Notes from the visit to a chain of treatment centres. They want a mobile robot for massage and physiotherapy: a six-axis arm with a tapping head, on a wheeled column, that staff roll up to the couch. They run the machines themselves, rent some out, and pay for every repair. Expect 200 a year.

What it must do:
- Stand beside a couch 700 mm wide and reach a client's whole back, 600 long and 400 wide, with the skin 900 mm above the floor.
- Press with up to 80 N, and tap five times a second. The blow must not change with how hard the head is pressed on.
- Carry 5 kg of tooling, sensors included. Their other heads are made for a tool face to ISO 9409-1-50-4-M6.
- Find the treatment spot itself, hear and answer the client, and notice anyone close to the base.

Where it lives: small rooms with 10 mm door sills, wiped down with disinfectant after each client. Cart and handle must fit in 750 x 650 mm. One person pushes it, so 130 kg at most. It runs from a 230 V socket and may draw 1,200 W.

Safety: with any permitted tool and the arm in any position, it must stand up to the 150 N push of IEC 60601-1 at shoulder height. If power fails or someone hits the stop, the arm stays where it is, and staff must be able to free the client by hand without mains.

Repairs: their own technician should change a failed joint drive on site, with hand tools, within half a day.

Price: the middle of the market. Cost counts, but a machine standing idle costs them more.

Our side: we are machine builders, good at turned parts and bench assembly. At this volume there is no money for hardened tools for the big housings, and one fitter builds each machine.

The designer's answer:

**Reaching across the couch**

Two things size this machine: how far the head reaches, and how hard someone can lean on it.

With the cart against the couch, the far corner of the back lies 550 mm beyond the couch's edge and 300 mm to the side. I choose links of 400 and 380 mm, so 780 from shoulder to wrist. An upright first axis is the obvious layout, but it puts the shoulder above the column. Leaning that axis 40 degrees forward moves the shoulder 214 x sin 40 = 138 mm toward the client, to 94 mm behind the base's front edge and 1,174 high.

The far corner is then 710 mm away in plan. The head bends 52 degrees, which brings the wrist 205 x sin 52 = 162 mm nearer. Counting the whole 170 mm sideways offset of the wrist against me, I need 720 mm of my 780. With an upright axis on the same foot the same sum gives 846, and longer links would load every joint. So it leans.

**Keeping it on its feet**

A push of 150 N at 1,174 mm makes 176 N m. The 650 mm limit rules out a wide base, so mine is 583 across. Inside lies a 12 mm steel chassis plate with nine counterweight plates toward the rear. Six beside the frame, 24 kg in all, add 24 x 9.81 x 0.373 m = 88 N m about the front supports, and three behind it, 10 kg in all, add 10 x 9.81 x 0.42 m = 41. With the arm stretched forward and the head fitted I estimate 224 N m, and without any plates about 95. The six alone would give 183, but only 153 with a 5 kg tool.

Braked castors would be the cheap way to park. Their front wheels stand 18 mm further in than pads can, which costs 1,220 N x 0.018 = 22 N m. With a 5 kg tool that leaves 153 + 41 - 22 = 172, too little, and to the side they stand 46 mm further in. So four hydraulic cylinders push rubber pads down at the plate's edge. Their stroke is 15 mm: 12 to the floor and 3 to lift the cart. A knob at the back works a self-locking screw pump in five turns, and an end switch gives the arm power only at full stroke. On the point of tipping, two pads carry 610 N each, and the cylinders are rated for 1,500.

The column's strength is a 100 x 4 steel tube, welded between a foot and a leaning head ring. The stretched arm brings 142 N m at the shoulder plus 28 kg x 9.81 x 0.216 m, about 200 N m. The push adds 150 N x 0.98 m. That is 350 N m, or 16 MPa nominal across the lowest cable hole and about 48 at its edge, against S235's yield of 235.

**Joints that a technician can swap**

A complete bought arm would tie repairs to its supplier. I build each joint as a cartridge instead: strain wave reducer, frameless motor, brake, two encoders and drive board, run in on the bench. Six cartridges come in four sizes.

- J2 carries 142 N m stretched level with the head and 5 kg more. The 5 kg limit includes the 2 kg head, which takes off 2 x 9.81 x 0.885 = 17, so 125. Size 25 gives 1.4 x 160 x 0.65 = 146 N m from the motor, held to the reducer's 140.
- J1 leans, so gravity turns it too: 142 x sin 40 = 91 N m. It gets the same cartridge.
- J3 carries 62 N m with the head and 5 kg more, and its size 20 reducer is good for 64.
- J4 sees the pressing force at up to 270 mm: 22 N m against 32.
- J5 sees 80 N x 0.162 m = 13 N m against 14. This is the tightest joint when pressing.
- J6 needs little, but sharing J5's size 14 saves a spare.

On J1 to J3, class 12.9 screws clamp each link through a steel ring. At size 25, 12 x 7.5 kN x 0.15 x 28.5 mm holds 385 N m by friction, against at most 295 from the brake. A diamond pin only sets the angle.

The large brakes hold 1.2 N m on the motor, which is 192 N m at rest behind 160 to 1, or up to 192 / 0.65 = 295 with the reducer's friction, still below those 385. At J3 the same brake holds 144 N m, or up to 222, against 207 by the clamped ring, so a gross overload there could load the pin. That stays open: large brakes of 1 N m, not in the model yet, would hold at most 120 / 0.65 = 185 there and still 160 at J2. A red hold-to-run button on the wrist opens all six from a 24 V, 3 Ah battery: 72 Wh against about 30 W. Resistors on the large drive boards make the motors brake, so the arm sinks while a hand guides it.

The five links are hollow A356 sand castings with walls of 4 to 4.5 mm. Die-casting tools would not pay at 200 a year, and milling hollow links from solid wastes most of the block. Each core leaves through an opening that later gives access to screws or plugs, and a moulded PC-ABS cover closes it. Flanges, motor housings and the pedestal are turned, which suits our shop.

**A blow that ignores the hand behind it**

If the solenoid pushed the tip directly, pressing harder would use up its stroke. So its plunger flies free for 5 mm, then hits a separate striker that moves the last 3. I estimate 0.16 J a blow. Polyurethane pads end both directions of the striker's travel. A six-axis force sensor behind the head governs pressing, and a depth camera beside it looks along the nose. Heads change at a keyed socket with one dog-point screw.

**Skins, cables and the order of building**

The column cover is wide at both ends and narrow at the waist. Two formed halves would leave a seam to clean, so it is rotationally moulded in white polypropylene. Over 750 mm and 20 K it grows about 2 mm, so the cap on top may slide 5 mm on the arm's foot ring. Skirt, tray and rear housing are vacuum-formed ABS on cheap tools.

The arm's cables run up inside the column and through the joints' hollow shafts, so none hangs outside the arm to catch dirt. As far as J3 there are three 1 mm² cores a pole, 6.7 A each when the 20 A breaker trips. The hydraulic hoses end on fixed studs and never flex. Mains parts sit in a drawer that pulls out at the rear. Supplies, safety relay, contactors, computer, castors and lift set are bought.

The fitter bolts up the chassis and frame, lowers skirt and column over them, adds the carrier, hood and drawer, then works outward along the arm. Service runs the same way back: open a cover, unplug, unscrew the next link, and draw the cartridge.

**Against the brief**

- Reach: met at the far corner, 720 of 780 mm. The near edge, where the arm folds, and the clearance between elbow and client are to be tested.
- Pressing 80 N: met pressing downward, where the head's own weight relieves J5, with 13 of 14 N m.
- Tapping: five a second and constant energy, to be tested.
- 5 kg: not shown yet at the joints. With its centre 150 mm beyond the flange, J2 carries about 130 of 140 N m, J3 58 of 64, and J5 5 x 9.81 x 0.255 = 12.5 of 14, which leaves 1.5 for the wrist's own weight. That weight has to be worked out, and the buyer asked how far out their heads' centres lie.
- Tool face: met in screw circle and recess, but not in the standard's outer diameter of 63 mm, since the ring is 100 across. Sensor and camera must come off first. Bonded into the flange's dowel hole, the 6 mm pin would keep out a head that brings its own, so it is bonded into the sensor and leaves with it. A question for the buyer: do any of their heads reach back over a 63 mm rim?
- Finding the spot and speech: camera, speaker and microphones are fitted; to be tested.
- Noticing people: missed at the sides and rear, since the one sensor, behind the base window, looks forward; in front, to be tested. Each side and the rear need a sensor too, whose 3 x 2 = 6 W must come off the joints' 900. Their windows, seats and cables have to be worked out, and the corners between their views are to be tested.
- Size: met, 652 x 583 mm over handle and rim, of 750 x 650.
- Sills: the underside clears them, with 12 mm. Pushing the 75 mm wheels up a 10 mm step is missed from standstill: with the arm as drawn, the front pair carries about 730 N and needs 730 x 0.93 = 680 N, so it takes a run-up, which could pitch the cart over. So a pair of loose ramps, bought and not in the model below, goes with each cart, one for each side of the sill: 10 mm over 100 takes 730 x 0.1 = 73 N plus rolling drag, to be tested.
- Mass: met. The budget is 125 kg, and the parts add up to about 124, of 130 allowed. The stability figures use 124; a lighter build would need more counterweight.
- Power: about 1,194 W, from 900 W for the joints plus 175 W at an assumed 90 percent efficiency; to be tested, and the joints' share must be cut if it draws over 1,200.
- 150 N push: met by estimate with the arm forward or to the side. With the 2 kg head the cart resists 224 N m forward and 215 to the side, against 176. A 5 kg tool at full stretch takes 30 off forward, which leaves 194, and 5 x 9.81 x 0.79 - 2 x 9.81 x 0.74 = 24 off to the side, which leaves 191. That is only 8 percent above 176, so heavier tools must not be used there until a push test confirms it. Missed with the arm stretched out to the rear. Arm and head alone make 99 N m at the shoulder, so swinging them back moves the centre of mass by 2 x 99 / 1,220 = 0.16 m. That leaves about 57 N m over the rear pads and at most 160 over the castors behind them, so the controller keeps the arm out of there. With the brakes opened by hand it cannot, so J1 and J2 need fixed stops, at angles to be worked out. Neither these stops nor the sensors for the sides and rear are in the model below, and they hold up its release, as does J2's current limit.
- Holding and freeing by hand: the brakes hold, at J2 192 N m against 130; the release is to be tested.
- Wiping down: smooth skins, and lip seals at five joints. The 22 screw wells in the arm's covers would hold dirt and need plugs, which the model lacks. The felt ring at the arm's foot, the speaker holes and the resistance to their disinfectant are to be tested.
- Half-day repair: to be tested.
- Price: not costed; parts and hours have to be priced before release.

Three more weak spots remain. The arm is no grab rail: 224 N m / 0.735 m means a 305 N pull on the stretched wrist tips the cart. J2's brake, and its motor while powered, must therefore give way below 99 + 305 x 0.78 = 337 N m, yet hold the 130 of a 5 kg tool. A 2 N m brake would hold 320 and, if the reducer loses as much backward as forward, up to 320 / 0.65 = 492. So the large brakes have 1.2 N m, which makes 192, and up to 295 with that friction. The drive's current limit has to be worked out, then both tried by pulling down on the wrist, since the reducer's friction is an estimate and adds to what both hold. Pushed backward until it tips, it first rocks a few degrees onto the rear castors, because the swivelling wheels keep the rear pads out of the corners. So the arm's limits to the rear must be worked out over the pads, not the castors. And the small drive boards bear their highest currents only as short peaks; how long has to be worked out from their heating, and set as a limit in the drives.

design.py (build123d, millimetres) builds the pieces and their assembly, and ends with product, the parts list, where each made piece names the folder of its shop programs. Its other words: bodies: what moves as one, the first standing still; joins: how the copies of a body hold; joints: a tree, each at 0 in the pose drawn; stops: copies that meet at the end of a range; couples: gears, screws, belts and cables; followers: pushed along until they touch; rolls: how it runs on the floor; springs: their two ends; cables: drawn only; order: each copy with the way it comes from, and how far; show: about six seconds of the product at work; along: threaded on before the wire is fixed; yearly: how many are made in a year; spec: the ratings, loads, sizes and flows of such a product; drives: what moves each axis; tools: tool points with their payload; tolerances: datums, sizes and fits that matter, by piece. Part 1 of 5:

FILE: design.py
"""Mobile massage and physiotherapy robot: a six-axis arm with an impulse head, on a wheeled column."""

import math
from functools import cache
from types import SimpleNamespace as Sizes

from build123d import *


UP = (Align.CENTER, Align.CENTER, Align.MIN)
DOWN = (Align.CENTER, Align.CENTER, Align.MAX)
TO_X, FROM_X, TO_Y, FROM_Y, FLIP = Rot(0, 90, 0), Rot(0, -90, 0), Rot(-90, 0, 0), Rot(90, 0, 0), Rot(180, 0, 0)  # lay z along +x, -x, +y, -y, -z
LEAD_IN = -0.5  # at a corner of a turned profile, a negative size is a chamfer and a positive one a radius
PITCH = {2: 0.4, 3: 0.5, 4: 0.7, 5: 0.8, 6: 1, 8: 1.25, 10: 1.5}
TAP_DRILL = {3: 2.5, 4: 3.3, 5: 4.2, 6: 5, 8: 6.8, 10: 8.5}
CLEAR = {3: 3.4, 4: 4.5, 5: 5.5, 6: 6.6, 8: 9, 10: 11}
SCREW_HEAD = {2: (3.8, 1.5), 3: (5.5, 2.5), 4: (7, 3), 5: (8.5, 4), 6: (10, 5), 8: (13, 6), 10: (16, 8)}  # ISO 4762: diameter and key

# ---- Axes. Each link has z along it and y along its bending axis; the front of the cart is -x.
FOOT_AT, LEAN = (-60, 0, 1010), 40
SHOULDER_RISE, UPPER_ARM, FOREARM, WRIST_OFFSET = 214, 400, 380, 170
STEM_Y, BEND_Z, BEND, BEND_WAY = -16, 205, 52, 10
POSE = {"J1": -3, "J2": 37.5, "J3": 69.5, "J4": 4.5, "J5": 64.5, "J6": -5}
TRAVEL = {"J1": 180, "J2": 135, "J3": 150, "J4": 180, "J5": 150, "J6": 180}  # each way from the stretched arm
STROKE, TAP = 8, 3  # of the impulse head, the seventh axis: its plunger flies free, and drives the striker over the last 3
FOOT = Pos(FOOT_AT) * Rot(0, -LEAN, 0)
SHOULDER = FOOT * Rot(0, 0, POSE["J1"]) * Pos(0, 0, SHOULDER_RISE)
UPPER = SHOULDER * Rot(0, -POSE["J2"], 0)
ELBOW = UPPER * Pos(0, 0, UPPER_ARM) * Rot(0, -POSE["J3"], 0)
FORE = ELBOW * Rot(0, 0, POSE["J4"]) * Pos(0, 0, FOREARM)
WRIST = FORE * Rot(0, -POSE["J5"], 0) * Pos(0, -WRIST_OFFSET, 0)
HAND = WRIST * Rot(0, 0, POSE["J6"])
TOOL = HAND * Pos(0, STEM_Y, BEND_Z) * Rot(0, 0, BEND_WAY)
HEAD = TOOL * Rot(0, BEND, 0)

# ---- Skin of the arm. Rows of a limb: z, centre y, half width in x, half width in y.
SEAM, RIM_BREAK = 1, 0.5  # gap between two links, and the chamfer on both its edges
FOOT_FACE, J2_FACE, J3_FACE, J4_FACE, J5_FACE, J6_FACE = -210, 73, 98, 135, -68, 73
CAST_WALL, COVER_WALL, COVER_LAND, COVER_SLOT, WELL_LIP = 4, 2.5, 7, 0.8, 0.4
DOME_R, DOME_Y = 71, 12
SHOULDER_NECK = [(FOOT_FACE, 0, 58, 58), (-165, 3, 48, 51), (-118, 8, 42, 48), (-78, 9, 48, 50), (-20, 4, 62, 59)]
ELBOW_NECK = [(0, 10, 67, 67), (68, 3, 61, 60), (J4_FACE - SEAM, 0, 51.5, 51.5)]
J2_BARREL = Sizes(mouth=J2_FACE, mouth_r=DOME_R, end=210, end_r=80, edge=58)
J3_BARREL = Sizes(mouth=J3_FACE, mouth_r=DOME_R, end=236, end_r=75, edge=54)
J5_BARREL = Sizes(mouth=J5_FACE, mouth_r=68, end=180, end_r=62, edge=50)
UPPER_TUBE = [(20, 145, 66, 54), (90, 152, 55, 54), (180, 158, 48, 52), (280, 165, 49, 54), (375, 172, 58, 54)]
FOREARM_TUBE = [(J4_FACE - FOREARM, 0, 51.5, 51.5), (-180, 1, 48, 48), (-145, 6.5, 46.5, 48), (-110, 14, 46, 50), (-60, 28, 46.5, 56.5), (-15, 42, 48, 66)]
WRIST_BARREL = [(55, -114), (56.5, 22), (52.5, J6_FACE)]  # radius and z
WRIST_EDGE = 8
WRIST_BRANCH = [(0, 22, 48, 80), (50, 11, 57, 72), (WRIST_OFFSET + J5_FACE - SEAM, 0, 68, 68)]
BLEND = {"shoulder": 14, "elbow": 25, "upper arm": 28, "forearm": 22, "wrist": 8}

# ---- Covers of the arm: the parting plane with z toward the cover, the screws on it, and where a step ends the cover.
SHOULDER_SPLIT = Sizes(at=Pos(0, DOME_Y - 2, 0) * Rot(71, 0, 0), step=Pos(0, 0, -82), screws=[(s * x, y) for x, y in ((58, 29), (55, -34), (45, -58)) for s in (1, -1)])
ELBOW_SPLIT = Sizes(at=Pos(0, DOME_Y - 2, 0) * Rot(109, 0, 0), step=Pos(0, 0, 70) * FLIP, screws=[(56, 33), (-56, 33), (0, -68)])
UPPER_SPLIT = Sizes(at=Pos(0, 185, 0) * TO_Y, step=None, screws=[(s * x, -z) for x, z in ((55, -15), (32, 90), (30, 190), (34, 290), (57, 415)) for s in (1, -1)])
FOREARM_SPLIT = Sizes(at=Pos(0, 160, 0) * TO_Y, step=None, screws=[(0, 42), (36, -21), (-36, -21)])
WRIST_SPLIT = Sizes(at=Pos(0, 0, -31) * Rot(145, 0, 0), step=None, screws=[])
UPPER_HATCHES, FOREARM_HATCHES = [(0, 0, 100), (0, -UPPER_ARM, 100)], [(0, 0, 72)]  # x, y, diameter
WRIST_POST_X, WRIST_POST_Z, WRIST_POST, WRIST_WELL_R = 36, -24, 80, 42
BEZEL_R, BEZEL_HEIGHT, BEZEL_NECK = 46, 5, 7
BEZEL_PLATE, BEZEL_POST, BUTTON, BUTTON_HOLE, RELEASE_Y = 4.5, 15, 16, 16.25, 26
CLIP_SEATS, CLIP_HEIGHT = (120, 220), 9  # cable clips in the upper arm

# ---- Joint cartridges. z = 0 is the seat of the reducer's flange, and the output looks along +z.
HOUSING_FLANGE, HOUSING_WALL, REAR_WALL, OUTPUT_FLANGE, WEB, SEAT_WALL, SPOT_FACE = 4, 2, 12, 5, 8, 10, 1.5
BRAKE_LENGTH, BRAKE_HUB, ENCODER_RING, ENCODER_POST, DRIVE_POST, BOARD, SLIP = 13, 6, 6.5, 15, 8, 1.6, 0.03
BRAKE_SCREW_ANGLE, POST_ANGLE, BUS_IN_ANGLE, BUS_OUT_ANGLE, J6_SUNK = 30, 60, 124, 236, 5
LEAD_ANGLE, LEAD_STEP = -36, 3.5  # the sleeved motor lead steps outward in the brake, and notches in both boards hold it off the code disc on its way to the outer side
ROTOR_LAP, ROTOR_PIN = 5, (2.5, 10)  # the rotor shaft laps over the wave generator's hub, and two spring pins ISO 8752 cross both
BRAKE_KEY = Sizes(width=3, length=10, in_shaft=1.8, in_hub=1.4, z=1)  # DIN 6885 A; z is its middle, from the brake's rear face
TAIL_HUB, POLE_DROP = 3.5, 1.1  # wall of the hubs on the rotor's tail; how far the magnetic ring stands out toward its sensor
POLE_PAIRS, POLE_TRACKS = 32, 3.6  # on the outer track of a nonius ring, whose poles are as wide as its sensor reads; the distance to the inner track
GUIDE_EYE, GUIDE_LEVEL, GUIDE_ARM, ANCHOR_FLANGE, ANCHOR_SPIGOT = 6.8, 6, 3, 2, 6  # cable guide: bore, height over the drive board, thickness; the anchor in the shaft's other end
TONGUE = Sizes(r=4.3, offset=0.9, length=7, tie_z=2.5, tie=(2.5, 1))  # on guide and anchor; a cable tie binds the cores to it, so that they twist only between the two
# The output flange of size 14 is a hub with a bolt circle of its own: upright holes for the tool flange, and leaning ones for the wrist, which a straight driver reaches through the cover's opening
HUB = Sizes(r=29, pcd=51, pilot_length=3, sunk=4, way=30, lean=12, leaning=(0, 45, 135, 180, 225, 315), seat=12.5, spot=9, dowel=270)
# Under the class 12.9 output screws of J1 to J3 a steel ring spreads 7.5 kN a screw over the casting. Friction then holds 385 N m at size 25 and 207 at size 20, where the brakes hold 192 and 144 before the reducers' friction.
CLAMP_RING, DOWEL_IN_REDUCER = 4, 6
OUTPUT_LIP, DOWEL_POSITION = 2, 0.02  # the lip that centres an output flange on its reducer, and the zone within which the pin's hole is held to it
LARGE = Sizes(name="large", length=79, bearing=(35, 47, 7), inner=(20, 27, 4), tube_bore=16, shaft_bore=24, brake_d=70, post_r=31, lead_r=29, lead_hole=5, board_d=76, socket_r=29, motor_r=32, plug="trunk",
              pole=1.5, pole_ring=34, code_r=20.5)
SMALL = Sizes(name="small", length=77, bearing=(25, 37, 7), inner=(12, 21, 5), tube_bore=10, shaft_bore=18, brake_d=56, post_r=24, lead_r=21.2, lead_hole=3.5, board_d=57, socket_r=20, motor_r=23.4, plug="bus",
              pole=1.28, pole_ring=30, code_r=17.5)
PINS = {"trunk": "+48V +48V +48V BRANCH BRANCH SAFE CANH GND GND GND GND RESCUE FREE CANL", "bus": "+48V +48V BRANCH SAFE CANH GND GND RESCUE FREE CANL",  # BRANCH: 48 V behind the board's fuse
        "motor": "COIL U V W NTC BRAKE U V W GND", "tool": "GND +12V CANH COIL GND CANL", "hand": "+48V CANH GND CANL"}
CONNECTOR_ROWS = {kind: len(pins.split()) // 2 for kind, pins in PINS.items()}
CONNECTOR = {kind: (7.4, 3.7 + 3 * rows, 17.6) for kind, rows in CONNECTOR_ROWS.items()}  # Micro-Fit 3.0, header and plug mated
LINK_CONNECTOR, COAX_COUPLING, PLUG_HOLDER = (11, 25, 26), (4, 16), Sizes(d=22, height=19, z=5)  # plug pairs in the run of the cables, and the mount to which a link connector is tied
STACKER, STACKER_ANGLE = (3.4, 5.5), 180
TEACH_PLUG, TEACH_ANGLE = (2.9, 4, 6.3), 280  # JST SH on the small drive board, header and plug mated


def joint_size(size, rear, **given):
    j = Sizes(size=size, rear=rear, **given)
    j.rotor_z = j.in_z - 2.5
    j.stack_z = j.rotor_z - 1 - j.stack
    j.wall_z = j.out_z - rear.length
    j.back_z = j.wall_z - REAR_WALL
    j.brake_z = j.back_z - BRAKE_LENGTH
    j.ring_z = j.brake_z - BRAKE_HUB - ENCODER_RING
    j.tail_z = j.ring_z + 3
    j.encoder_z = j.brake_z - ENCODER_POST - BOARD
    j.drive_z = j.encoder_z - DRIVE_POST - BOARD
    j.link_z = j.out_z + OUTPUT_FLANGE
    j.seat_d, j.recess_d = j.body_d + 2 * HOUSING_WALL, j.flange_d + 8
    j.recess = j.link_z + HOUSING_FLANGE - SEAM
    j.spot_d = j.out_pcd + SCREW_HEAD[j.out_m][0] + 2
    j.hub = j.pilot > j.out_pcd
    j.pilot_z = j.link_z + (HUB.pilot_length if j.hub else 4)
    j.dowel = Rot(0, 0, HUB.dowel) * Pos(HUB.pcd / 2, 0) if j.hub else Pos(j.out_pcd / 2, 0)
    return j


S25 = joint_size(25, LARGE, flange_d=115, flange_t=9, pcd=102, n=12, m=4, body_d=90, depth=27.5, out_z=21, bore=29, shaft_d=35, out_d=76, out_pcd=57, out_n=12, out_m=4,
                 in_d=42, in_z=-33.5, pilot=44, stator_d=85, stack=13, winding=5.5, gap_d=63, rotor_bore=51, rim=2.2, collar_d=54)
S20 = joint_size(20, LARGE, flange_d=95, flange_t=8, pcd=84, n=12, m=3, body_d=74, depth=25.5, out_z=19, bore=21, shaft_d=26, out_d=62, out_pcd=46, out_n=8, out_m=4,
                 in_d=34, in_z=-31.5, pilot=36, stator_d=70, stack=18, winding=5, gap_d=51, rotor_bore=40, rim=2, collar_d=44)
S17 = joint_size(17, SMALL, flange_d=84, flange_t=7, pcd=74, n=12, m=3, body_d=64, depth=28.5, out_z=20, bore=19, shaft_d=24, out_d=54, out_pcd=40, out_n=12, out_m=3,
                 in_d=32, in_z=-35.5, pilot=30, stator_d=60, stack=10, winding=4.5, gap_d=43, rotor_bore=33, rim=1.8, collar_d=40)
S14 = joint_size(14, SMALL, flange_d=74, flange_t=7, pcd=64, n=8, m=3, body_d=54, depth=26, out_z=19, bore=14, shaft_d=18, out_d=45, out_pcd=34, out_n=8, out_m=3,
                 in_d=27, in_z=-32.5, pilot=42, stator_d=50, stack=8, winding=4, gap_d=35, rotor_bore=28, rim=1.6, collar_d=34)

# Each cartridge in the link that holds it; and the face on which each driven link meets its output flange, z pointing into the link.
J1_SEAT = Pos(0, 0, SHOULDER_RISE + FOOT_FACE - S25.link_z) * Rot(0, 0, -60)
J2_SEAT = Pos(0, J2_FACE - HOUSING_FLANGE, 0) * FROM_Y * Rot(0, 0, 210)
J3_SEAT = Pos(0, J3_FACE - HOUSING_FLANGE, UPPER_ARM) * FROM_Y * Rot(0, 0, 150)
J4_SEAT = Pos(0, 0, J4_FACE - FOREARM - HOUSING_FLANGE) * FLIP
J5_SEAT = Pos(0, J5_FACE - HOUSING_FLANGE, 0) * FROM_Y * Rot(0, 0, 150)
J6_SEAT = Pos(0, 0, J6_FACE - J6_SUNK + HOUSING_FLANGE) * Rot(0, 0, -30)
J1_WEB = Pos(0, 0, FOOT_FACE)
J2_WEB = Pos(0, J2_FACE - SEAM - S25.recess, 0) * FROM_Y
J3_WEB = Pos(0, J3_FACE - SEAM - S20.recess, 0) * FROM_Y
J4_WEB = Pos(0, 0, J4_FACE - SEAM - S17.recess) * FLIP
J5_WEB = Pos(0, WRIST_OFFSET + J5_FACE - SEAM - S14.recess, 0) * FROM_Y
J6_WEB = Pos(0, 0, J6_SEAT.position.Z + S14.link_z)

# ---- Tool flange to ISO 9409-1-50-4-M6, force sensor and camera housing, in the frame of J6
FLANGE_R, FLANGE_WEB, FLANGE_SUNK, ISO_PCD, ISO_RECESS, ISO_DOWEL = 50, 9, 3.5, 50, 31.5, 6
FLANGE_Z = J6_WEB.position.Z + FLANGE_WEB
FLANGE_RELIEF = Sizes(d=94, z=J6_FACE + 6, width=4, count=4)  # turned out behind the seal's track for lightness
SENSOR_R, SENSOR_LENGTH, SENSOR_PCD, SENSOR_BORE, SENSOR_SPIGOT, SENSOR_SEAT, ADAPTER, CABLE_BUSH = 40, 13, 68, 16, 5, 6, 3, 17
ADAPTER_Z = FLANGE_Z + SENSOR_LENGTH
WEDGE_TOP, WEDGE_AXIS, WEDGE_SLOPE, WEDGE_CORNER, WEDGE_BOW, WEDGE_EDGE = ADAPTER_Z + ADAPTER, 166, 30, 17, 5, 3.5
WEDGE_ABOVE, WEDGE_BELOW = (-60, 78, 42, 33), (-53, 73, 40, 30)  # front y and half width, rear y and half width
WEDGE_SCREWS = [(55, -42), (-55, -42)]
CAMERA, CAMERA_LENGTH, CAMERA_SCREWS = Pos(-17, 73, 147) * Rot(0, 47, 0) * Rot(0, 0, 90), 16, 24  # the front of its lenses; it looks along the head, past the collar, at the skin round the tip
POD = Sizes(at=Pos(-31, 67.25, WEDGE_TOP), length=46, width=49.5, height=36, corner=8, edge=4, screws=[(-45, 48), (-13.5, 73)], way_x=-19)  # the camera's case beside the housing
TOOL_BOARD, TOOL_BOARD_POSTS, TOOL_BOARD_POST = [(21, -47), (49, -47), (49, -10), (40, 12), (21, 12)], [(44.5, -42.5), (25.5, 7.5)], 5
TOOL_SOCKETS = {"hand": Pos(34, -3) * Rot(0, 0, 90), "tool": Pos(35, -14) * Rot(0, 0, 90)}
STEM_R, STEM_ROOT, STEM_SEAM, STEM_SLANT, STEM_GAP = 25, 1.5, 179, 10, 0.5  # the gap lets the plug seat on the socket
SOCKET_R, SOCKET_FLOOR, SOCKET_END, SOCKET_PCD, SOCKET_SLOT, CONTACT_D, CONTACT_Z = 20, 144, 172, 30, (15, 16), 10, 147
PLUG_D, PLUG_BORE, PLUG_FLOOR, PLUG_COLLAR, PLUG_END, SHANK_D = 26, 18, 152, (34, 3), 191, 30
KEY_D, KEY_LENGTH, KEY_Z, KEY_SLOT = 6, 12, 167, (6.1, 9)  # the pin that clocks the head, and width and depth of its slot
PLUG_LOCK = Sizes(m=6, z=165, angle=180, length=12, dog=4, dog_length=3)  # the set screw ISO 4028 whose dog point locks the plug

# ---- Impulse head, along its own axis from the bend
COLLAR_R, COLLAR_Z, CONE_Z, NOSE_Z, SLEEVE_Z, ROD_Z, ANVIL_Z, TIP_Z, TIP_END = 41, 33, 66, 96, 130, 155, 166, 171, 184
CONE_R, NOSE_R, SLEEVE_R, ROD_D, ANVIL_R, TIP_R = 34, 24, 19, 12, 10.5, 8.5
NOSE_GROOVES, GROOVE_WIDTH, GROOVE_DEPTH, LOCK_Z, LOCK_ANGLE = (NOSE_Z + 0.5, 113, 117, 121), 1.5, 1, 126, 0
GUIDE_Z, GUIDE_D, STRIKER_Z, COLLAR_SPIGOT, CONE_PILOT, CONE_SCREW_R, COIL_SCREW_R = 104, 34, 70, 74, 44, 26.5, 17
LOCK_GROOVE, PEG_R, SPRING = (27, 3.15), 6, Sizes(outer=17, wire=1.2, coils=6, free=40, fitted=GUIDE_Z - STRIKER_Z - 4)
PLUNGER_SPRING, COIL_FACE, COIL_POLE, COIL_LENGTH, DAMPER = Sizes(outer=19, wire=1, fitted=17), CONE_Z - 6, CONE_Z - 14, 38, 1  # the spring is 24 long when free
STRIKER_HEAD, TIP_BEAD = (24, 4), (10, 2.5)  # diameter and length; bore and width of the bead that holds the tip on
BUFFER = Sizes(bore=19, d=26, thickness=6, recess=25.8, sunk=4, ledge=4)  # each pad is sunk deeper than the striker travels, so it cannot leave its recess
REAR_BUFFER_Z, FRONT_BUFFER_Z = STRIKER_Z - BUFFER.thickness, STRIKER_Z + STRIKER_HEAD[1] + TAP
COLLAR_BORE, COLLAR_LAP, COLLAR_RELIEF = 66, 10, Sizes(d=77, z=COLLAR_Z + 2.5, width=6, count=4)
COLLAR_SCREWS = Sizes(angles=(5, 90, 175), r=40.3, z=COLLAR_Z - COLLAR_LAP / 2)  # sunk in the tool body; with them out, the whole mechanism comes off
COIL_PLUG = (6, 8, 11)
TOMMY_D, STRIKER_TOMMY_Z, ANVIL_TOMMY_Z = 2.5, 153.5, 176.5  # cross holes for tightening the anvil
TOOL_BODY = [(STEM_SLANT, 0, STEM_SEAM - BEND_Z, STEM_R), (24, 3.5, -11, 29.5), (40, 11, 5, 37)]  # tilt, x, z, radius; it ends at the collar

# ---- Skin of the cart. Skirt: z, half width, corner radius. Column: z, depth to the front and to the rear, half width, fullness (0.55 is round), tilt.
BASE_HALF, BASE_CORNER, FLOOR_GAP, RIM_TOP, SHELL_WALL, TRAY_WALL, HOOD_WALL = 291.5, 93.5, 12, 32, 3, 2.6, 2.5
SKIRT = [(26, 288, 90), (70, 287, 92), (110, 285, 96), (145, 279, 101), (170, 269, 107), (188, 254, 112)]
SKIRT_TOP, SKIRT_OPENING, BOND_LINE = SKIRT[-1][0], (440, 440, 90), 0.1
WINDOW = [(-98, 92), (98, 92), (90, 163), (-90, 163)]  # y and z
WINDOW_CORNER, WINDOW_BEVEL, WINDOW_TRIM, PANE, PANE_LAP = 10, 2.5, 3, 2, 8
PANE_DEPTH = SHELL_WALL + WINDOW_TRIM + 2 * BOND_LINE
PORT = [(-142, 10), (142, 10), (142, 115), (-142, 115)]  # way for the power drawer
COLUMN_X, COLUMN_BOLTS = 8, (229, 80)  # its axis; the screws through its foot flange, out from the middle and to each side
COLUMN_RIM = 10  # upright, at its foot
COLUMN = [(SKIRT_TOP + COLUMN_RIM, 255, 239, 247, 0.93, 0), (219, 233, 219, 223, 0.91, 0), (255, 187, 176, 179, 0.86, 0), (320, 130, 133, 130, 0.73, 0), (430, 92, 118, 102, 0.57, 0),
          (580, 77, 117, 91, 0.55, 0), (717, 89, 129, 99, 0.55, 10), (849, 130, 130, 114, 0.55, 26), (930, 160, 107, 120, 0.55, 34), (1004, 188, 80, 123, 0.55, LEAN),
          (1070, 215, 55, 125, 0.55, LEAN)]
FACET = Pos(-104, 0, 880) * Rot(0, -5, 0)
CAP_SEAM, CAP_TAB, CAP_PLAY = -83, (50, 9, 3, 5), 0.6  # below the foot ring; width, height, corners and lean of the flanks of the tab that clocks the cap, and its play
CAP_PULL, CAP_DRAFT, CAP_WALL, CAP_SPIGOT, CAP_EDGE, CAP_FILLET = 19, 1.5, 5.5, 5, 4, 2
CAP_FLARE = [(63, -5), (92, -40), (165, -76)]  # radius and height from the foot ring
FOOT_RING_R, CAP_SLIDE = 61, 0.5  # the cap slides on the foot ring with this play, 5 up or down, as the column grows and shrinks
CAP_LUG, CAP_RIVET = (84, 14), Sizes(d=4, x=112.2, y=30, z=CAP_SEAM - 7, turn=12, dip=17.5, grip=5.5)  # width and depth of the lug by which the cap is riveted to the column's back
SPEAKER_Z, SPEAKER_ROWS, SPEAKER_PITCH, SPEAKER_STEP, MIC_Z, MIC_PITCH = 621, (13, 11, 13, 11, 13), 14, 4, 413.5, (7.5, 22)

# Loops of the rear module: half width, corner radius
MODULE_FRONT = (88, 22, [(280, 211), (308, 204), (336, 173), (373, 129), (427, 92), (511, 76), (610, 74), (750, 80), (820, 90)])
MODULE_FLUTE = (91, 24, [(275, 238), (308, 236), (350, 216), (394, 181), (454, 149), (540, 134), (642, 135), (725, 146), (848, 168)])
MODULE_SEAM = (108, 28, [(263, 268), (300, 268), (328, 260), (375, 233), (439, 204), (516, 188), (617, 188), (728, 204), (810, 222), (868, 246)])
MODULE_BACK, MODULE_BACK_R, MODULE_EDGE, MODULE_DRAFT = [(299, 250), (299, 335), (277, 615), (277, 880)], 600, 10, 1.5  # x and z of the rear face
MODULE_TOP_CORNER = 16
HOOD_STRAP = Sizes(length=24, lap=12, thickness=2, step=0.2, kink=20, sides=(50, 80, 110, 140), roof=(15, 47, 80, 113, 145))  # inside the seam of module and cover; sides, roof: how far along, in steps of its runs
MODULE_NOTCH, MODULE_NOTCH_Z, MODULE_NOTCH_LEAN = (133, 114), 830, 25  # half axes, height and lean of the cut-out that hugs the column
INFILL, INFILL_HEEL, INFILL_FRONT = 2, (161.5, 290), [(305, 152), (335, 122), (380, 98), (440, 80), (520, 69), (610, 67), (700, 73), (745, 81.5), (790, 88.5)]
BACK_X = MODULE_BACK[-1][0]
HANDLE = Sizes(z=825, y=74, width=42, height=51, length=83, bar_x=40, bar_d=22, bolt_y=68, seat=18)

# ---- Inside the cart
CASTOR_HEIGHT, WHEEL_D, WHEEL_WIDTH, CASTOR_TRAIL, CASTOR_PLATE, CASTOR_HOLES = 100, 75, 25, 25, (77, 67, 2.5), (61.5, 51.5)
FIXED_CASTORS, SWIVEL_CASTORS = [(-225, 197), (-225, -197)], [(212, 212), (212, -212)]
WHEEL_SLOT, SWIVEL_HOLE = (70, 34, 8), 120
# For a treatment four floor locks lift the cart off its castors onto rubber pads. Each has its own piston in a self-locking pump, which a knob on the back turns; its end switch gives the arm power only at full stroke.
FLOOR_LOCKS = [(-243, 243), (-243, -243), (150, 266), (150, -266)]
FLOOR_LOCK = Sizes(d=24, length=70, stud=10, nipple=6, rod=14, pad=26, way=30, stroke=15, lead=3)  # lead: travel for a turn of the knob
PUMP = Sizes(y=-45, z=745, size=(50, 50, 52), span=(0, 64), spindle=12, bearing=20, square=8, shoulder=60, end=72, seat=89, hub=16, knob=63, knob_height=18, hose=4, way=(-30, 375))
PADS_DOWN = 360 * FLOOR_LOCK.stroke / FLOOR_LOCK.lead  # the pads cross the gap to the floor, and the last turn lifts the cart
CHASSIS_HALF, CHASSIS_CORNER, CHASSIS = 276, 88, 12
DECK = CASTOR_HEIGHT + CHASSIS
# On its pads the cart resists 246 N m forward as posed and 242 with the arm swung to the side, 224 and 215 with the arm stretched; a push of 150 N at the shoulder (IEC 60601-1) makes 176.
BALLAST, BALLAST_LAYERS, BALLAST_AT, BALLAST_BOLTS = (250, 105, 20), 3, [(130, 147.5), (130, -147.5)], (120, 0)
MIDDLE_BALLAST, MIDDLE_AT, MIDDLE_BOLTS = (125, 170, 20), (177, 0), (0, 120)  # in as many layers, behind the frame's foot
TUBE_D, TUBE_WALL, FRAME_FOOT, FRAME_BOLTS, FRAME_HEAD_D, FRAME_HEAD, FRAME_HEAD_BORE = 100, 4, (180, 180, 10), 140, 160, 12, 84
PEDESTAL_Z, PEDESTAL_D, PEDESTAL_FLANGE, PEDESTAL_PCD = -110, 156, 10, 136
TUBE_X, _, TUBE_TOP = (FOOT * Pos(0, 0, PEDESTAL_Z - FRAME_HEAD)).position
STAY_HEIGHTS, BOSS, BOSS_SPIGOT, CABLE_HOLE, TUBE_PORTS, CABLE_Z = (460, 770), 10, 20, 25, (190, 330, 660), 660
CARRIER_X, CARRIER, CARRIER_PORT, COMPUTER_Z, COMPUTER_HOLES, HOOD_SCREW_Z, FAN_Z, FAN_HOLES, FAN_DEPTH = 190, 6, 40, 555, (100, 128), 690, 690, 40, 15
STOP_Y, STOP_GASKET, SWITCH_Z, SWITCHES = 25, 1.5, 760, {"hand switch": 20, "reset": 60}  # the stop button stands on the roof, and the others lie in a row on the back
STOP_BRACKET = Sizes(top=843.3, width=50, sheet=3, leg=48, bend=76.5, shelf=38, button=22.4, slot=21, screws=30, screw_drop=36)  # a steel fork on the carrier takes a blow on the stop button by its nut
HOLSTER_AT, HAND_SWITCH_D, HAND_SWITCH_OUT = Pos(BACK_X, 48, 660), 24, 21
BODY_POSTS, BODY_FLOAT, CUSHION, TRAY_HANGERS, LIMITER = (280, 472), 9, 4, (240, 490), 12  # the body floats in wide holes and on rubber washers until the cap has centred it
TRAY_DIMPLE = Sizes(r=9, depth=3, edge=1.5)  # the tray's screw heads lie in these, so that the cart clears a sill of 10
DRAWER = Sizes(front=-192, half=140, floor=36, top=CASTOR_HEIGHT - 1, sheet=1.5, screws=250, middle=70)
DRAWER_BACK, DRAWER_BED = CHASSIS_HALF + DRAWER.sheet, DRAWER.floor + DRAWER.sheet
RUNNER = Sizes(x=35, length=450, sheet=2, ledge=15, flange=22, pitch=170)
INLET_Y, INLET_CUT, DRAWER_FAN_Y, KNOB_Y, EARTH_STUDS, EARTH_AT = -40, (47.5, 27.5), 40, 95, [(225, -105), (205, -30)], (-32, -7.5)
SENSOR_BAY, SENSOR_PLATE = (36, 224), (34, 260, 2)  # the notch in the chassis behind the window, and the plate under it
# Units in the drawer, and the one on the sensor plate: middle of the underside, size, and the spacing and thread of the tapped holes there
UNITS = {"48 V supply": ((45, -73, DRAWER_BED), (295, 127, 41), (240, 90), 4), "12 V supply": ((130, 80, DRAWER_BED), (129, 97, 30), (105, 77), 3),
         "24 V supply": ((0, 80, DRAWER_BED), (99, 97, 30), (74, 77), 3), "Brake chopper": ((-82, 78, DRAWER_BED), (50, 110, 32), (0, 80), 4),
         "Battery": ((-155, 80, DRAWER_BED), (68, 106, 54), (44, 76), 4), "Obstacle sensor": ((-257, 0, CASTOR_HEIGHT), (26, 90, 28), (0, 45), 4)}
UNIT_THREAD = 5
RAIL_Z, RAIL_LENGTH = 395, 160
RAIL = Pos(CARRIER_X + CARRIER, 0, RAIL_Z) * TO_X  # on the carrier, under the hood
RAIL_UNITS = {"Contactor": (45, 58, 57), "Circuit breaker": (18, 82, 66), "Safety relay": (22.5, 82, 71), "Terminal block": (21, 48, 43)}  # width, depth, height
RAIL_SEATS = {"first": ("Contactor", 55), "second": ("Contactor", 9.5), "breaker": ("Circuit breaker", -22.5), "terminals": ("Terminal block", -42.5), "relay": ("Safety relay", -65)}
RAIL_FOOT, RAIL_LEDGE, SOUND_SPAN = 4, (10, 15), 80
BOXES = {"Speaker": ((62, 46, 22), (SOUND_SPAN, 0)), "Microphone": ((50, 30, 44), (SOUND_SPAN, 0)), "Computer": ((112, 112, 50), COMPUTER_HOLES)}
# Turned posts: diameter, length, stud thread and length, tapped thread
CARRIER_STAY = Sizes(d=20, length=round(CARRIER_X - TUBE_X - TUBE_D / 2 - BOSS, 2), stud=10, stud_length=14, m=8)
HOOD_STAY = Sizes(d=16, length=BACK_X - HOOD_WALL - CARRIER_X - CARRIER, stud=8, stud_length=15, m=8)
TRAY_HANGER = Sizes(d=16, length=CASTOR_HEIGHT - FLOOR_GAP - TRAY_DIMPLE.depth - TRAY_WALL, stud=8, stud_length=11, m=5)


# ======== Helpers


def turned(points):
    """A body of revolution about z through points (radius, z) or (radius, z, corner)."""
    with BuildPart() as body:
        with BuildSketch(Plane.XZ) as section:
            Polygon(*[p[:2] for p in points], align=None)
            for r, z, corner in (p for p in points if len(p) == 3):
                (fillet if corner > 0 else chamfer)(section.vertices().sort_by_distance((r, z))[0], abs(corner))
        revolve(axis=Axis.Z)
    return body.part


def bush(bore, outside, z0, z1):
    return turned([(bore / 2, z0), (outside / 2, z0), (outside / 2, z1), (bore / 2, z1)])


def circle_of(radius, count, z=0, start=0):
    return [Rot(0, 0, start + 360 * k / count) * Pos(radius, 0, z) for k in range(count)]


def corners(span, centre=(0, 0), z=0):
    return [Pos(centre[0] + x, centre[1] + y, z) for x in sorted({-span[0] / 2, span[0] / 2}) for y in sorted({-span[1] / 2, span[1] / 2})]


def within(frame, places):
    return [frame * place for place in places]


def holes(kind, d, depth, places):
    """Holes that run down from their places. Kinds: drill and tap (both through), ream (through), blind tap, flat (a counterbore)."""
    return Sizes(kind=kind, d=d, depth=depth, places=places)


def cut_holes(groups):
    cutters = []
    for h in groups:
        cutter = Solid.make_cylinder(h.d / 2, h.depth, -Plane.XY)
        if h.kind == "blind tap":
            cutter = cutter.fuse(Solid.make_cylinder(TAP_DRILL[h.d] / 2, h.depth + 3 * PITCH[h.d], -Plane.XY))
        cutters += [place * cutter for place in h.places]
    add(cutters, mode=Mode.SUBTRACT)


def beyond(frame):
    """All that lies on the +z side of a frame."""
    return frame * Solid.make_box(3000, 3000, 1500, Plane((-1500, -1500, 0)))


def limb(rows, wall=0):
    """A smooth limb along z through elliptical rows."""
    with BuildPart() as body:
        for z, y, half_x, half_y in rows:
            points = [Vector((half_x - wall) * math.sin(k * math.pi / 6), (half_y - wall) * math.cos(k * math.pi / 6)) for k in range(12)]
            with BuildSketch(Plane((0, y, z))):
                make_face(Edge.make_spline(points, periodic=True, parameters=list(range(13))))
        loft()
    return body.part


def barrel(b, wall, seam):
    """A barrel about y with a flat mouth and a rounded end; its surface closes at the angle seam."""
    return TO_Y * Rot(0, 0, seam) * turned([(0, b.end - wall), (b.end_r - wall, b.end - wall, b.edge - wall), (b.mouth_r - wall, b.mouth), (0, b.mouth)])


def dome(mouth, wall, seam):
    """The domed housing of shoulder and elbow, about y."""
    r = DOME_R - wall
    with BuildPart() as body:
        with BuildSketch(Plane.XY.rotated((0, seam, 0))):
            with BuildLine():
                CenterArc((0, DOME_Y), r, -90, 90)
                Polyline((r, DOME_Y), (r, mouth), (0, mouth), (0, DOME_Y - r))
            make_face()
        revolve(axis=Axis.Y)
    return body.part


def blended(bodies, radius):
    """Bodies run together, with a fillet where they meet."""
    with BuildPart() as whole:
        add(bodies)
        fillet([e for e in whole.edges() if sum(b.shell().distance_to(e @ 0.4) < 0.01 for b in bodies) > 1], radius)
    return whole.part


def along(rows, z):
    """The value at z of a smooth curve through rows (z, value)."""
    pairs = [(rows[max(k - 1, 0)], rows[min(k + 1, len(rows) - 1)]) for k in range(len(rows))]
    slopes = [(b[1] - a[1]) / (b[0] - a[0]) for a, b in pairs]
    k = max([0] + [k for k in range(len(rows) - 1) if rows[k][0] <= z])
    (z0, a), (z1, b) = rows[k : k + 2]
    t, step = (z - z0) / (z1 - z0), z1 - z0
    return a + t * t * (3 - 2 * t) * (b - a) + step * t * (1 - t) * ((1 - t) * slopes[k] - t * slopes[k + 1])


# ======== Skins. With a wall, each gives the room inside it.


@cache
def shoulder_skin(wall=0):
    return blended([dome(J2_FACE - SEAM, wall, -90), limb(SHOULDER_NECK, wall)], BLEND["shoulder"] + wall)


@cache
def elbow_skin(wall=0):
    return blended([dome(J3_FACE - SEAM, wall, 90), limb(ELBOW_NECK, wall)], BLEND["elbow"] + wall)


@cache
def upper_arm_skin(wall=0):
    return blended([barrel(J2_BARREL, wall, 90), Pos(0, 0, UPPER_ARM) * barrel(J3_BARREL, wall, -90), limb(UPPER_TUBE, wall)], BLEND["upper arm"] + wall)


@cache
def forearm_skin(wall=0):
    return blended([barrel(J5_BARREL, wall, -90), limb(FOREARM_TUBE, wall)], BLEND["forearm"] + wall)


@cache
def wrist_skin(wall=0):
    (top_r, top), (belly_r, belly), (mouth_r, mouth) = WRIST_BARREL
    tube = turned([(0, top + wall), (top_r - wall, top + wall, WRIST_EDGE - wall), (belly_r - wall, belly, 300), (mouth_r - wall, mouth), (0, mouth)])
    return blended([Rot(0, 0, -90) * tube, TO_Y * limb(WRIST_BRANCH, wall)], BLEND["wrist"] + wall)


def wedge_outline(sizes, wall=0, stretch=1):
    front, wide, rear, narrow = sizes
    with BuildSketch() as outline:
        with BuildLine():
            bow = ThreePointArc((-wide, front * stretch), (0, (front - WEDGE_BOW) * stretch), (wide, front * stretch))
            Polyline(bow @ 1, (narrow, rear * stretch), (-narrow, rear * stretch), bow @ 0)
        make_face()
        fillet(outline.vertices(), WEDGE_CORNER)
        if wall:
            offset(amount=-wall)
    return outline.sketch


@cache
def wedge_skin(wall=0):
    cosine = math.cos(math.radians(WEDGE_SLOPE))
    with BuildPart() as body:
        loft([Pos(0, 0, WEDGE_TOP) * wedge_outline(WEDGE_ABOVE, wall), Pos(0, 0, WEDGE_AXIS - wall / cosine) * Rot(WEDGE_SLOPE, 0, 0) * wedge_outline(WEDGE_BELOW, wall, 1 / cosine)])
        fillet(max(body.faces(), key=lambda f: f.normal_at().Z).edges(), WEDGE_EDGE - wall)
        with Locations((0, STEM_Y, WEDGE_TOP + 2)):  # the stem
            Cone(STEM_R + 0.9 - wall, STEM_R - 0.2 - wall, 62, align=UP)
        fillet(body.faces().filter_by(GeomType.CONE).edges().filter_by(GeomType.CIRCLE, reverse=True), STEM_ROOT + wall)
        add(beyond(Pos(0, STEM_Y, STEM_SEAM - STEM_GAP) * Rot(0, 0, BEND_WAY) * Rot(0, STEM_SLANT, 0)) & Pos(0, STEM_Y, 0) * bush(0, 2 * STEM_R + 1, 0, 200), mode=Mode.SUBTRACT)
    return body.part


@cache
def tool_skin(wall=0):
    frames = [(Pos(x, 0, z) * Rot(0, tilt, 0), r) for tilt, x, z, r in TOOL_BODY] + [(Rot(0, BEND, 0) * Pos(0, 0, COLLAR_Z), COLLAR_R - 0.5)]
    with BuildPart() as body:
        for frame, r in frames:
            with BuildSketch(Plane(frame * Rot(0, 0, 90))):
                Circle(r - wall)
        loft()
    return body.part


def column_points(row, wall=0):
    """Round a rounded square or oval of four Bezier quarters, from the rear."""
    z, front, rear, half, full, tilt = row
    plane, tips = Plane(Pos(COLUMN_X, 0, z) * Rot(0, -tilt, 0)), [Vector(rear, 0), Vector(0, half), Vector(-front, 0), Vector(0, -half)]
    share = [3 * t * (1 - t) * ((1 - t) * full + t) + t**3 for t in (k / 6 for k in range(7))]
    points = [plane.from_local_coords(a * share[6 - k] + b * share[k]) for a, b in zip(tips, tips[1:] + tips[:1]) for k in range(6)]
    if wall:
        normals = [column_loft().faces().sort_by(SortBy.AREA)[-1].normal_at(p) for p in points]
        level = [n - plane.z_dir * n.dot(plane.z_dir) for n in normals]
        points = [p - n * wall / n.length**2 for p, n in zip(points, level)]
    return points


def column_section(points):
    return Face(Wire([Edge.make_spline(points, periodic=True, parameters=list(range(25)))]))


@cache
def column_loft(wall=0):
    with BuildPart() as body:
        loft([column_section(column_points(row, wall)) for row in COLUMN])
    return body.part


def facet(wall=0):
    """What the shield-shaped facet takes off the column."""
    return FACET * Solid.make_box(100, 300, 500, Plane((wall - 100, -150, -250)))


@cache
def column_skin(wall=0):
    with BuildPart() as body:
        add(column_loft(wall))
        add(facet(wall), mode=Mode.SUBTRACT)
    return body.part


def cap_flare(wall=0):
    """What lies under the hollow flare of the column cap, in the frame of the arm's foot."""
    line = [(r - 0.7 * wall, z - 0.8 * wall) for r, z in CAP_FLARE]
    with BuildPart() as body:
        with BuildSketch(Plane.XZ.rotated((0, 0, 45))):
            with BuildLine():
                ThreePointArc(line)
                Polyline(line[-1], (line[-1][0], PEDESTAL_Z), (0, PEDESTAL_Z), (0, line[0][1]), line[0])
            make_face()
        revolve(axis=Axis.Z)
    return body.part


@cache
def skirt_skin(wall=0):
    with BuildPart() as body:
        for k, (z, half, corner) in enumerate(SKIRT):
            below, above = SKIRT[max(k - 1, 0)], SKIRT[min(k + 1, len(SKIRT) - 1)]
            lean = math.atan2(below[1] - above[1], above[0] - below[0]) if k else 0
            with BuildSketch(Plane.XY.offset(z - wall * math.sin(lean))):
                inset = wall * math.cos(lean)
                RectangleRounded(2 * (half - inset), 2 * (half - inset), corner - inset)
        loft()
        if wall:
            split(bisect_by=Plane.XY.offset(SKIRT_TOP - wall), keep=Keep.BOTTOM)
    return body.part


def tray_skin(wall=0):
    with BuildPart() as body:
        with BuildSketch(Plane.XY.offset(RIM_TOP)):
            RectangleRounded(2 * (BASE_HALF - wall), 2 * (BASE_HALF - wall), BASE_CORNER - wall)
        extrude(amount=RIM_TOP - FLOOR_GAP - wall, dir=(0, 0, -1), taper=2)
        fillet(body.faces().sort_by(Axis.Z)[0].edges(), 6 - wall)
        r, depth = TRAY_DIMPLE.r + wall * math.tan(math.pi / 8), TRAY_DIMPLE.depth
        with Locations(*corners(TRAY_HANGERS, z=FLOOR_GAP + wall)):  # dimples for the screws
            add(turned([(0, -1), (r + depth + 1, -1), (r, depth, TRAY_DIMPLE.edge + wall), (0, depth)]), mode=Mode.SUBTRACT)
    return body.part


def cover_draft(x):
    return (x - min(x for _, x in MODULE_SEAM[2])) * math.tan(math.radians(MODULE_DRAFT))


def module_runs(loop, inset=0):
    """Points on the four corners and sides of a rounded rectangle, seen from behind, that follows its curve seen from the side."""
    half, corner, rows = loop
    top, low, high = MODULE_TOP_CORNER, rows[0][0], rows[-1][0]
    arcs = [Vector(half - top, high - top, top), Vector(top - half, high - top, top), Vector(corner - half, low + corner, corner), Vector(half - corner, low + corner, corner)]  # y, z, radius

    def at(arc, degrees):
        (y, z, radius), c, s = arc, math.cos(math.radians(degrees)), math.sin(math.radians(degrees))
        r = radius - inset - (cover_draft(along(rows, z + radius * s)) if loop is MODULE_SEAM else 0)
        return Vector(along(rows, z + r * s), y + r * c, z + r * s)

    runs = []
    for k, (arc, following) in enumerate(zip(arcs, arcs[1:] + arcs[:1])):
        count = 160 if k % 2 else 2
        runs.append([at(arc, 90 * k + 10 * i) for i in range(10)])
        runs.append([at(arc + (following - arc) * i / count, 90 * k + 90) for i in range(count + 1)])
    return runs


def ruled(loops):
    """The faces that are ruled from each loop of runs to the next."""
    edges = [[Edge.make_spline(run, parameters=list(range(len(run)))) for run in loop] for loop in loops]
    return [Face.make_surface_from_curves(a, b) for one, other in zip(edges, edges[1:]) for a, b in zip(one, other)]

def behind(rows, shift=0):
    """All that lies behind a side curve of the rear module."""
    heights = [rows[0][0] - 20 + (rows[-1][0] - rows[0][0] + 40) * k / 80 for k in range(81)]
    line = [(along(rows, z) + shift, z) for z in heights]
    with BuildPart() as block:
        with BuildSketch(Plane.XZ.offset(-200)):
            with BuildLine():
                Spline(line)
                Polyline(line[-1], (line[-1][0] + 20, heights[-1] + 100), (500, heights[-1] + 100), (500, heights[0] - 100), (line[0][0] + 20, heights[0] - 100), line[0])
            make_face()
        extrude(amount=400, dir=(0, -1, 0))
    return block.part


@cache
def cover_skin(wall=0):
    half, corner, rows = MODULE_SEAM
    with BuildPart() as body:
        inset = wall + cover_draft(160)
        with BuildSketch(Plane.YZ.offset(160)) as outline:
            with Locations((0, (rows[0][0] + rows[-1][0]) / 2)):
                Rectangle(2 * (half - inset), rows[-1][0] - rows[0][0] - 2 * inset)
            fillet(outline.vertices().group_by(Axis.Y)[0], corner - inset)
            fillet(outline.vertices().group_by(Axis.Y)[-1], MODULE_TOP_CORNER - inset)
        extrude(amount=160, taper=MODULE_DRAFT)
        with BuildSketch(Plane.XZ.offset(-200)):
            with BuildLine():
                back = [(x - wall, z) for x, z in MODULE_BACK]
                FilletPolyline(back, radius=MODULE_BACK_R)
                Polyline(back[-1], (100, back[-1][1]), (100, back[0][1]), back[0])
            make_face()
        extrude(amount=400, dir=(0, -1, 0), mode=Mode.INTERSECT)
        rim = [e for f in body.faces() if f.normal_at().X > 0.9 for e in f.edges()]
        fillet([e for e in rim if sum(e.is_same(other) for other in rim) == 1], MODULE_EDGE - wall)
    return body.part


# ======== Joint cartridges


def flange_circle(j, z):
    return circle_of(j.pcd / 2, j.n, z)


def output_circle(j, z):
    return circle_of(j.out_pcd / 2, j.out_n, z, 180 / j.out_n)


def set_screw_places(radius, z):
    return [Rot(0, 0, angle) * Pos(radius, 0, z) * TO_X for angle in (105, 195)]


def motor_housing_profile(j):
    _, seat, width = j.rear.bearing
    outside, stator = (j.seat_d - SLIP) / 2, j.stator_d / 2 + 0.025  # the stator is bonded, with 0.05 of play
    return [(seat / 2 - 3, j.back_z), (outside, j.back_z, LEAD_IN), (outside, -HOUSING_FLANGE), (j.flange_d / 2, -HOUSING_FLANGE), (j.flange_d / 2, 0), (j.body_d / 2, 0, LEAD_IN),
            (j.body_d / 2, -j.depth - 1), (stator, -j.depth - 1, LEAD_IN), (stator, j.stack_z), (j.stator_d / 2 - j.rim, j.stack_z), (j.stator_d / 2 - j.rim, j.wall_z),
            (seat / 2, j.wall_z, LEAD_IN), (seat / 2, j.wall_z - width - 1.5), (seat / 2 - 3, j.wall_z - width - 1.5)]


def motor_housing_holes(j):
    return [holes("drill", CLEAR[j.m], HOUSING_FLANGE, flange_circle(j, 0)),
            holes("blind tap", 3, 8, [p * FLIP for p in circle_of(j.rear.post_r, 3, j.back_z, BRAKE_SCREW_ANGLE)]),
            holes("drill", j.rear.lead_hole, REAR_WALL, [Rot(0, 0, LEAD_ANGLE) * Pos(j.rear.lead_r, 0, j.back_z) * FLIP])]


def make_motor_housing(j):
    with BuildPart() as housing:
        add(turned(motor_housing_profile(j)))
        cut_holes(motor_housing_holes(j))
    return housing.part


def rotor_shaft_profile(j):
    tail, seat, bore, (_, pocket, width) = j.rear.bearing[0] / 2, (j.rotor_bore - SLIP) / 2, j.rear.shaft_bore / 2, j.rear.inner
    hollow, pocket = min(j.in_d, j.rotor_bore) / 2 - 3, pocket - 0.012  # the inner bearing is pressed in
    race = j.wall_z - j.rear.bearing[2]
    journal = [(tail - SLIP / 2, j.tail_z, LEAD_IN), (tail - SLIP / 2, race - 1), (tail + 0.005, race), (tail + 0.005, j.wall_z)]  # k5 under the rear bearing, a slip fit before it
    shoulder = [(tail + 1.5, j.wall_z), (tail + 1.5, j.stack_z - 1), (seat, j.stack_z - 1, -0.3)] if seat > tail + 1.5 else [(seat, j.wall_z, -0.3)]
    return [(pocket / 2, j.tail_z, LEAD_IN), *journal, *shoulder, (seat, j.rotor_z), (j.collar_d / 2, j.rotor_z), (j.collar_d / 2, j.in_z + ROTOR_LAP),
            (j.in_d / 2 + 0.01, j.in_z + ROTOR_LAP, -0.3), (j.in_d / 2 + 0.01, j.in_z), (hollow, j.in_z), (hollow, j.stack_z + 2), (bore, j.stack_z + 2), (bore, j.tail_z + width), (pocket / 2, j.tail_z + width)]


def rotor_pins(j):
    return [p * TO_X for p in circle_of(j.collar_d / 2, 2, j.in_z + ROTOR_LAP / 2, 90)]


def rotor_shaft_holes(j):
    return [holes("drill", ROTOR_PIN[0], (j.collar_d - j.in_d) / 2 + 0.5, rotor_pins(j))]


def brake_key_place(j):
    """The floor of the keyseat, with x along the shaft."""
    return Pos(j.rear.bearing[0] / 2 - BRAKE_KEY.in_shaft, 0, j.brake_z + BRAKE_KEY.z) * TO_X


def make_brake_key():
    with BuildPart() as key:
        with BuildSketch():
            SlotOverall(BRAKE_KEY.length, BRAKE_KEY.width)
        extrude(amount=BRAKE_KEY.width)
    return key.part


def make_rotor_shaft(j):
    with BuildPart() as shaft:
        add(turned(rotor_shaft_profile(j)))
        add(brake_key_place(j) * make_brake_key(), mode=Mode.SUBTRACT)
        cut_holes(rotor_shaft_holes(j))
    return shaft.part


def output_flange_profile(j):
    bore, pilot, rim = j.rear.inner[0] / 2, (j.pilot - SLIP) / 2, HUB.r if j.hub else j.out_d / 2 + 2
    return [(j.out_d / 2, j.out_z - OUTPUT_LIP, -0.3), (rim, j.out_z - OUTPUT_LIP), (rim, j.link_z, LEAD_IN), (pilot, j.link_z), (pilot, j.pilot_z, LEAD_IN), (bore, j.pilot_z),
            (bore, j.out_z + 1.5, LEAD_IN), (j.shaft_d / 2 + 1, j.out_z + 1.5), (j.shaft_d / 2 + 1, j.out_z), (j.out_d / 2, j.out_z)]


def hub_circle(z):
    return circle_of(HUB.pcd / 2, S14.out_n, z, 180 / S14.out_n)


def leaning_screws(out):
    """Places on the axes of the wrist's screws, so far out from the middle of the hub's rim; z = 0 is the hub's face."""
    return [Pos((Rot(0, 0, angle) * Pos(HUB.pcd / 2, 0, -OUTPUT_FLANGE / 2 - 1)).position) * Rot(HUB.lean, 0, 0) * Pos(0, 0, out) for angle in HUB.leaning]


def output_flange_holes(j):
    if not j.hub:
        return [holes("drill", CLEAR[j.out_m], OUTPUT_FLANGE, output_circle(j, j.link_z)), holes("ream", 3, OUTPUT_FLANGE, [Pos(0, 0, j.link_z) * j.dowel])]
    rim, bolts = OUTPUT_FLANGE + OUTPUT_LIP, output_circle(j, j.pilot_z)
    return [holes("drill", CLEAR[j.out_m], j.pilot_z - j.out_z, bolts), holes("flat", 6, HUB.sunk, bolts), holes("ream", 3, rim, [Pos(0, 0, j.link_z) * j.dowel]),
            holes("tap", j.out_m, rim, hub_circle(j.link_z)), holes("tap", j.out_m, rim + 1, within(Pos(0, 0, j.link_z), leaning_screws((rim + 1) / 2)))]


def make_output_flange(j):
    with BuildPart() as flange:
        add(turned(output_flange_profile(j)))
        cut_holes(output_flange_holes(j))
    return flange.part


def output_flange_tolerances(j):
    """The pin's hole, from the face and the lip that seat on the reducer."""
    face, lip = [0, j.out_d / 2 - 2, j.out_z], [0, j.out_d / 2, j.out_z - OUTPUT_LIP / 2]
    return {"datums": [face, lip], "features": [{"at": lip, "size": "H7"}, {"at": point(j.dowel, z=j.out_z + OUTPUT_FLANGE / 2), "size": "H7", "position": DOWEL_POSITION}]}


def clamp_ring_holes(j):
    return [holes("drill", CLEAR[j.out_m], CLAMP_RING, output_circle(j, CLAMP_RING))]


def make_clamp_ring(j):
    with BuildPart() as ring:
        with BuildSketch():
            Circle(j.spot_d / 2 - 0.25)
            Circle(j.pilot / 2, mode=Mode.SUBTRACT)
        extrude(amount=CLAMP_RING)
        cut_holes(clamp_ring_holes(j))
    return ring.part


def output_shaft_profile(rear):
    """z = 0 is the reducer's output face. Bonded in the output flange, it carries bearing and encoder ring at its rear end; both mouths are rounded for the cables."""
    j = S25 if rear is LARGE else S14
    r, end, front = rear.inner[0] / 2 - 0.025, j.drive_z - j.out_z - 1, j.pilot_z - j.out_z
    lip = 0.3 * (rear.inner[0] - rear.tube_bore)
    return [(rear.tube_bore / 2, end, lip), (r, end, -0.3), (r, front, -0.3), (rear.tube_bore / 2, front, lip)]


def make_output_shaft(rear):
    return turned(output_shaft_profile(rear))


def make_joint_board(rear, notch):
    """Drive board and encoder board; the notch lets the motor and brake leads pass."""
    with BuildPart() as board:
        with BuildSketch():
            Circle(rear.board_d / 2)
            Circle(rear.inner[0] / 2 + 1, mode=Mode.SUBTRACT)
            with PolarLocations(rear.post_r, 3, POST_ANGLE):
                Circle(1.6, mode=Mode.SUBTRACT)
            with Locations(Rot(0, 0, notch) * Pos(rear.lead_r + LEAD_STEP + 5, 0)):
                SlotCenterToCenter(10, rear.lead_hole + 1, mode=Mode.SUBTRACT)
        extrude(amount=BOARD)
    return board.part


def board_screws(rear):
    """The cable guide stands on the first two; the bulk capacitors stand by the third."""
    return circle_of(rear.post_r, 3, 0, POST_ANGLE + (120 if rear is SMALL else 0))


def tongue():
    """A trough for the cores, with a lip that keeps the tie on."""
    with BuildPart() as trough:
        for r, low in ((TONGUE.r, 0), (TONGUE.r + 0.6, TONGUE.length - 1.5)):
            with BuildSketch(Plane.XY.offset(low)):
                with Locations((TONGUE.offset, 0)):
                    Circle(r)
                Circle(GUIDE_EYE / 2, mode=Mode.SUBTRACT)
                split(bisect_by=Plane.YZ.offset(TONGUE.offset))
            extrude(amount=TONGUE.length - low)
    return trough.part


def guide_tongue():
    return Pos(0, 0, GUIDE_LEVEL) * Rot(0, 0, POST_ANGLE + 60)


def make_cable_guide(rear):
    """It stands on two screws of the drive board, and holds the cores in the middle of the hollow shaft, off its turning wall. They are laid in through the slit of its eye."""
    eye, under = GUIDE_EYE / 2, GUIDE_LEVEL - GUIDE_ARM
    with BuildPart() as guide:
        add(turned([(eye, under, 1.2), (eye + 3, under), (eye + 3, GUIDE_LEVEL), (eye, GUIDE_LEVEL)]))
        with Locations(guide_tongue()):
            add(tongue())
        with Locations((eye, 0, under)):
            Box(2 * eye, 2.2, GUIDE_ARM, align=UP, mode=Mode.SUBTRACT)
        with Locations(*board_screws(rear)[:2]):
            Cylinder(3.3, GUIDE_LEVEL, align=UP)
            with Locations((0, 0, under)):
                Box(rear.post_r - eye - 2, 4, GUIDE_ARM, align=(Align.MAX, Align.CENTER, Align.MIN))
            Cylinder(CLEAR[3] / 2, GUIDE_LEVEL, align=UP, mode=Mode.SUBTRACT)
    return guide.part


def make_cable_anchor(rear):
    """It is bonded in the front mouth of the output shaft, which lies at z = 0."""
    eye, spigot, flange = GUIDE_EYE / 2, rear.tube_bore / 2 - 0.1, rear.inner[0] / 2 + 0.5
    with BuildPart() as anchor:
        add(turned([(eye + 0.4, -ANCHOR_SPIGOT, 0.4), (spigot, -ANCHOR_SPIGOT, -0.3), (spigot, 0), (flange, 0), (flange, ANCHOR_FLANGE), (eye, ANCHOR_FLANGE), (eye, 0)]))
        with Locations((0, 0, ANCHOR_FLANGE)):
            add(tongue())
    return anchor.part


def make_cable_tie():
    """Bought: drawn tight round a tongue and the cores, and cut off."""
    width, thickness = TONGUE.tie
    with BuildPart() as tie:
        with BuildSketch(Plane((TONGUE.offset, 0, TONGUE.tie_z))):
            Circle(TONGUE.r + thickness)
            Rectangle(TONGUE.r + 3.5, 4, align=(Align.MAX, Align.CENTER))
            Circle(TONGUE.r, mode=Mode.SUBTRACT)
        extrude(amount=width)
    return tie.part


def make_reducer_housing(j):
    """Bought: circular spline, input cover and the outer ring of the crossed roller bearing."""
    body, teeth, race = j.body_d / 2, j.size * 1.27 + 0.5, j.out_d / 2 + 0.3
    with BuildPart() as housing:
        add(turned([(j.shaft_d / 2 + 0.3, -j.depth), (body, -j.depth, -0.8), (body, 0), (j.flange_d / 2, 0), (j.flange_d / 2, j.flange_t), (body, j.flange_t), (body, j.out_z - 3, -0.8),
                    (race, j.out_z - 3), (race, 2), (teeth + 2, 2), (teeth + 2, -12), (teeth, -12), (teeth, -21), (j.shaft_d / 2 + 0.3, -21)]))
        cut_holes([holes("drill", CLEAR[j.m], j.flange_t, flange_circle(j, j.flange_t))])
    return housing.part


def make_reducer_output(j):
    """Bought: the flexible cup on the inner ring of the crossed roller bearing."""
    teeth, bore = j.size * 1.27 + 0.2, j.shaft_d / 2 + 0.3
    with BuildPart() as output:
        add(turned([(teeth - 0.8, -20), (teeth, -20), (teeth, 2.3), (j.out_d / 2, 2.3), (j.out_d / 2, j.out_z, LEAD_IN), (bore, j.out_z), (bore, 2.3), (teeth - 0.8, 2.3)]))
        cut_holes([holes("tap", j.out_m, 1.5 * j.out_m, output_circle(j, j.out_z))])
        if not j.hub:
            cut_holes([holes("ream", 3, DOWEL_IN_REDUCER + 1, [Pos(0, 0, j.out_z) * j.dowel])])
    return output.part


def make_wave_generator(j):
    """Bought: the cam on its hollow input hub."""
    shaft, cam = j.shaft_d / 2, j.size * 1.27 - 0.9
    with BuildPart() as generator:
        add(turned([(j.bore / 2, j.in_z), (j.in_d / 2, j.in_z, LEAD_IN), (j.in_d / 2, -j.depth - 0.4), (shaft, -j.depth - 0.4), (shaft, -20), (cam, -20), (cam, -12), (shaft, -12),
                    (shaft, j.out_z + 1), (j.bore / 2, j.out_z + 1)]))
        cut_holes([holes("drill", ROTOR_PIN[0], j.collar_d, rotor_pins(j)[:1])])
    return generator.part


def make_stator(j):
    """Bought: the stack with its potted end windings and the ring that joins the phases."""
    outer, inner, coil, low = j.stator_d / 2, j.gap_d / 2, j.stator_d / 2 - j.rim - 0.5, j.stack_z - j.winding
    top, ring = j.stack_z + j.stack, min(j.rear.lead_r - 2, inner)
    return turned([(ring, low), (coil, low), (coil, j.stack_z), (outer, j.stack_z, LEAD_IN), (outer, top), (coil, top), (coil, top + j.winding, 1.5), (inner + 1, top + j.winding, 1.5),
                   (inner + 1, top), (inner, top), (inner, j.stack_z), (inner + 1, j.stack_z), (inner + 1, low + 1.5), (ring, low + 1.5)])


def make_rotor(j):
    return turned([(j.rotor_bore / 2, j.stack_z - 1), (j.gap_d / 2 - 0.6, j.stack_z - 1), (j.gap_d / 2 - 0.6, j.rotor_z), (j.rotor_bore / 2, j.rotor_z, LEAD_IN)])


def make_bearing_ring(sizes, outer):
    """Bought: a deep groove ball bearing."""
    bore, outside, width = sizes
    ball, middle, play = (outside - bore) / 4, width / 2, 0.05 * outer
    race = bore / 2 + 0.6 * ball + 4 * play
    track = [(race, 0), (race, middle - ball / 2 - play), (race + 0.4 * ball - 3 * play, middle - ball / 2 - play), (race + 0.4 * ball - 3 * play, middle + ball / 2 + play), (race, middle + ball / 2 + play), (race, width)]
    r = (outside if outer else bore) / 2
    return turned([*track, (r, width, -0.3), (r, 0, -0.3)])
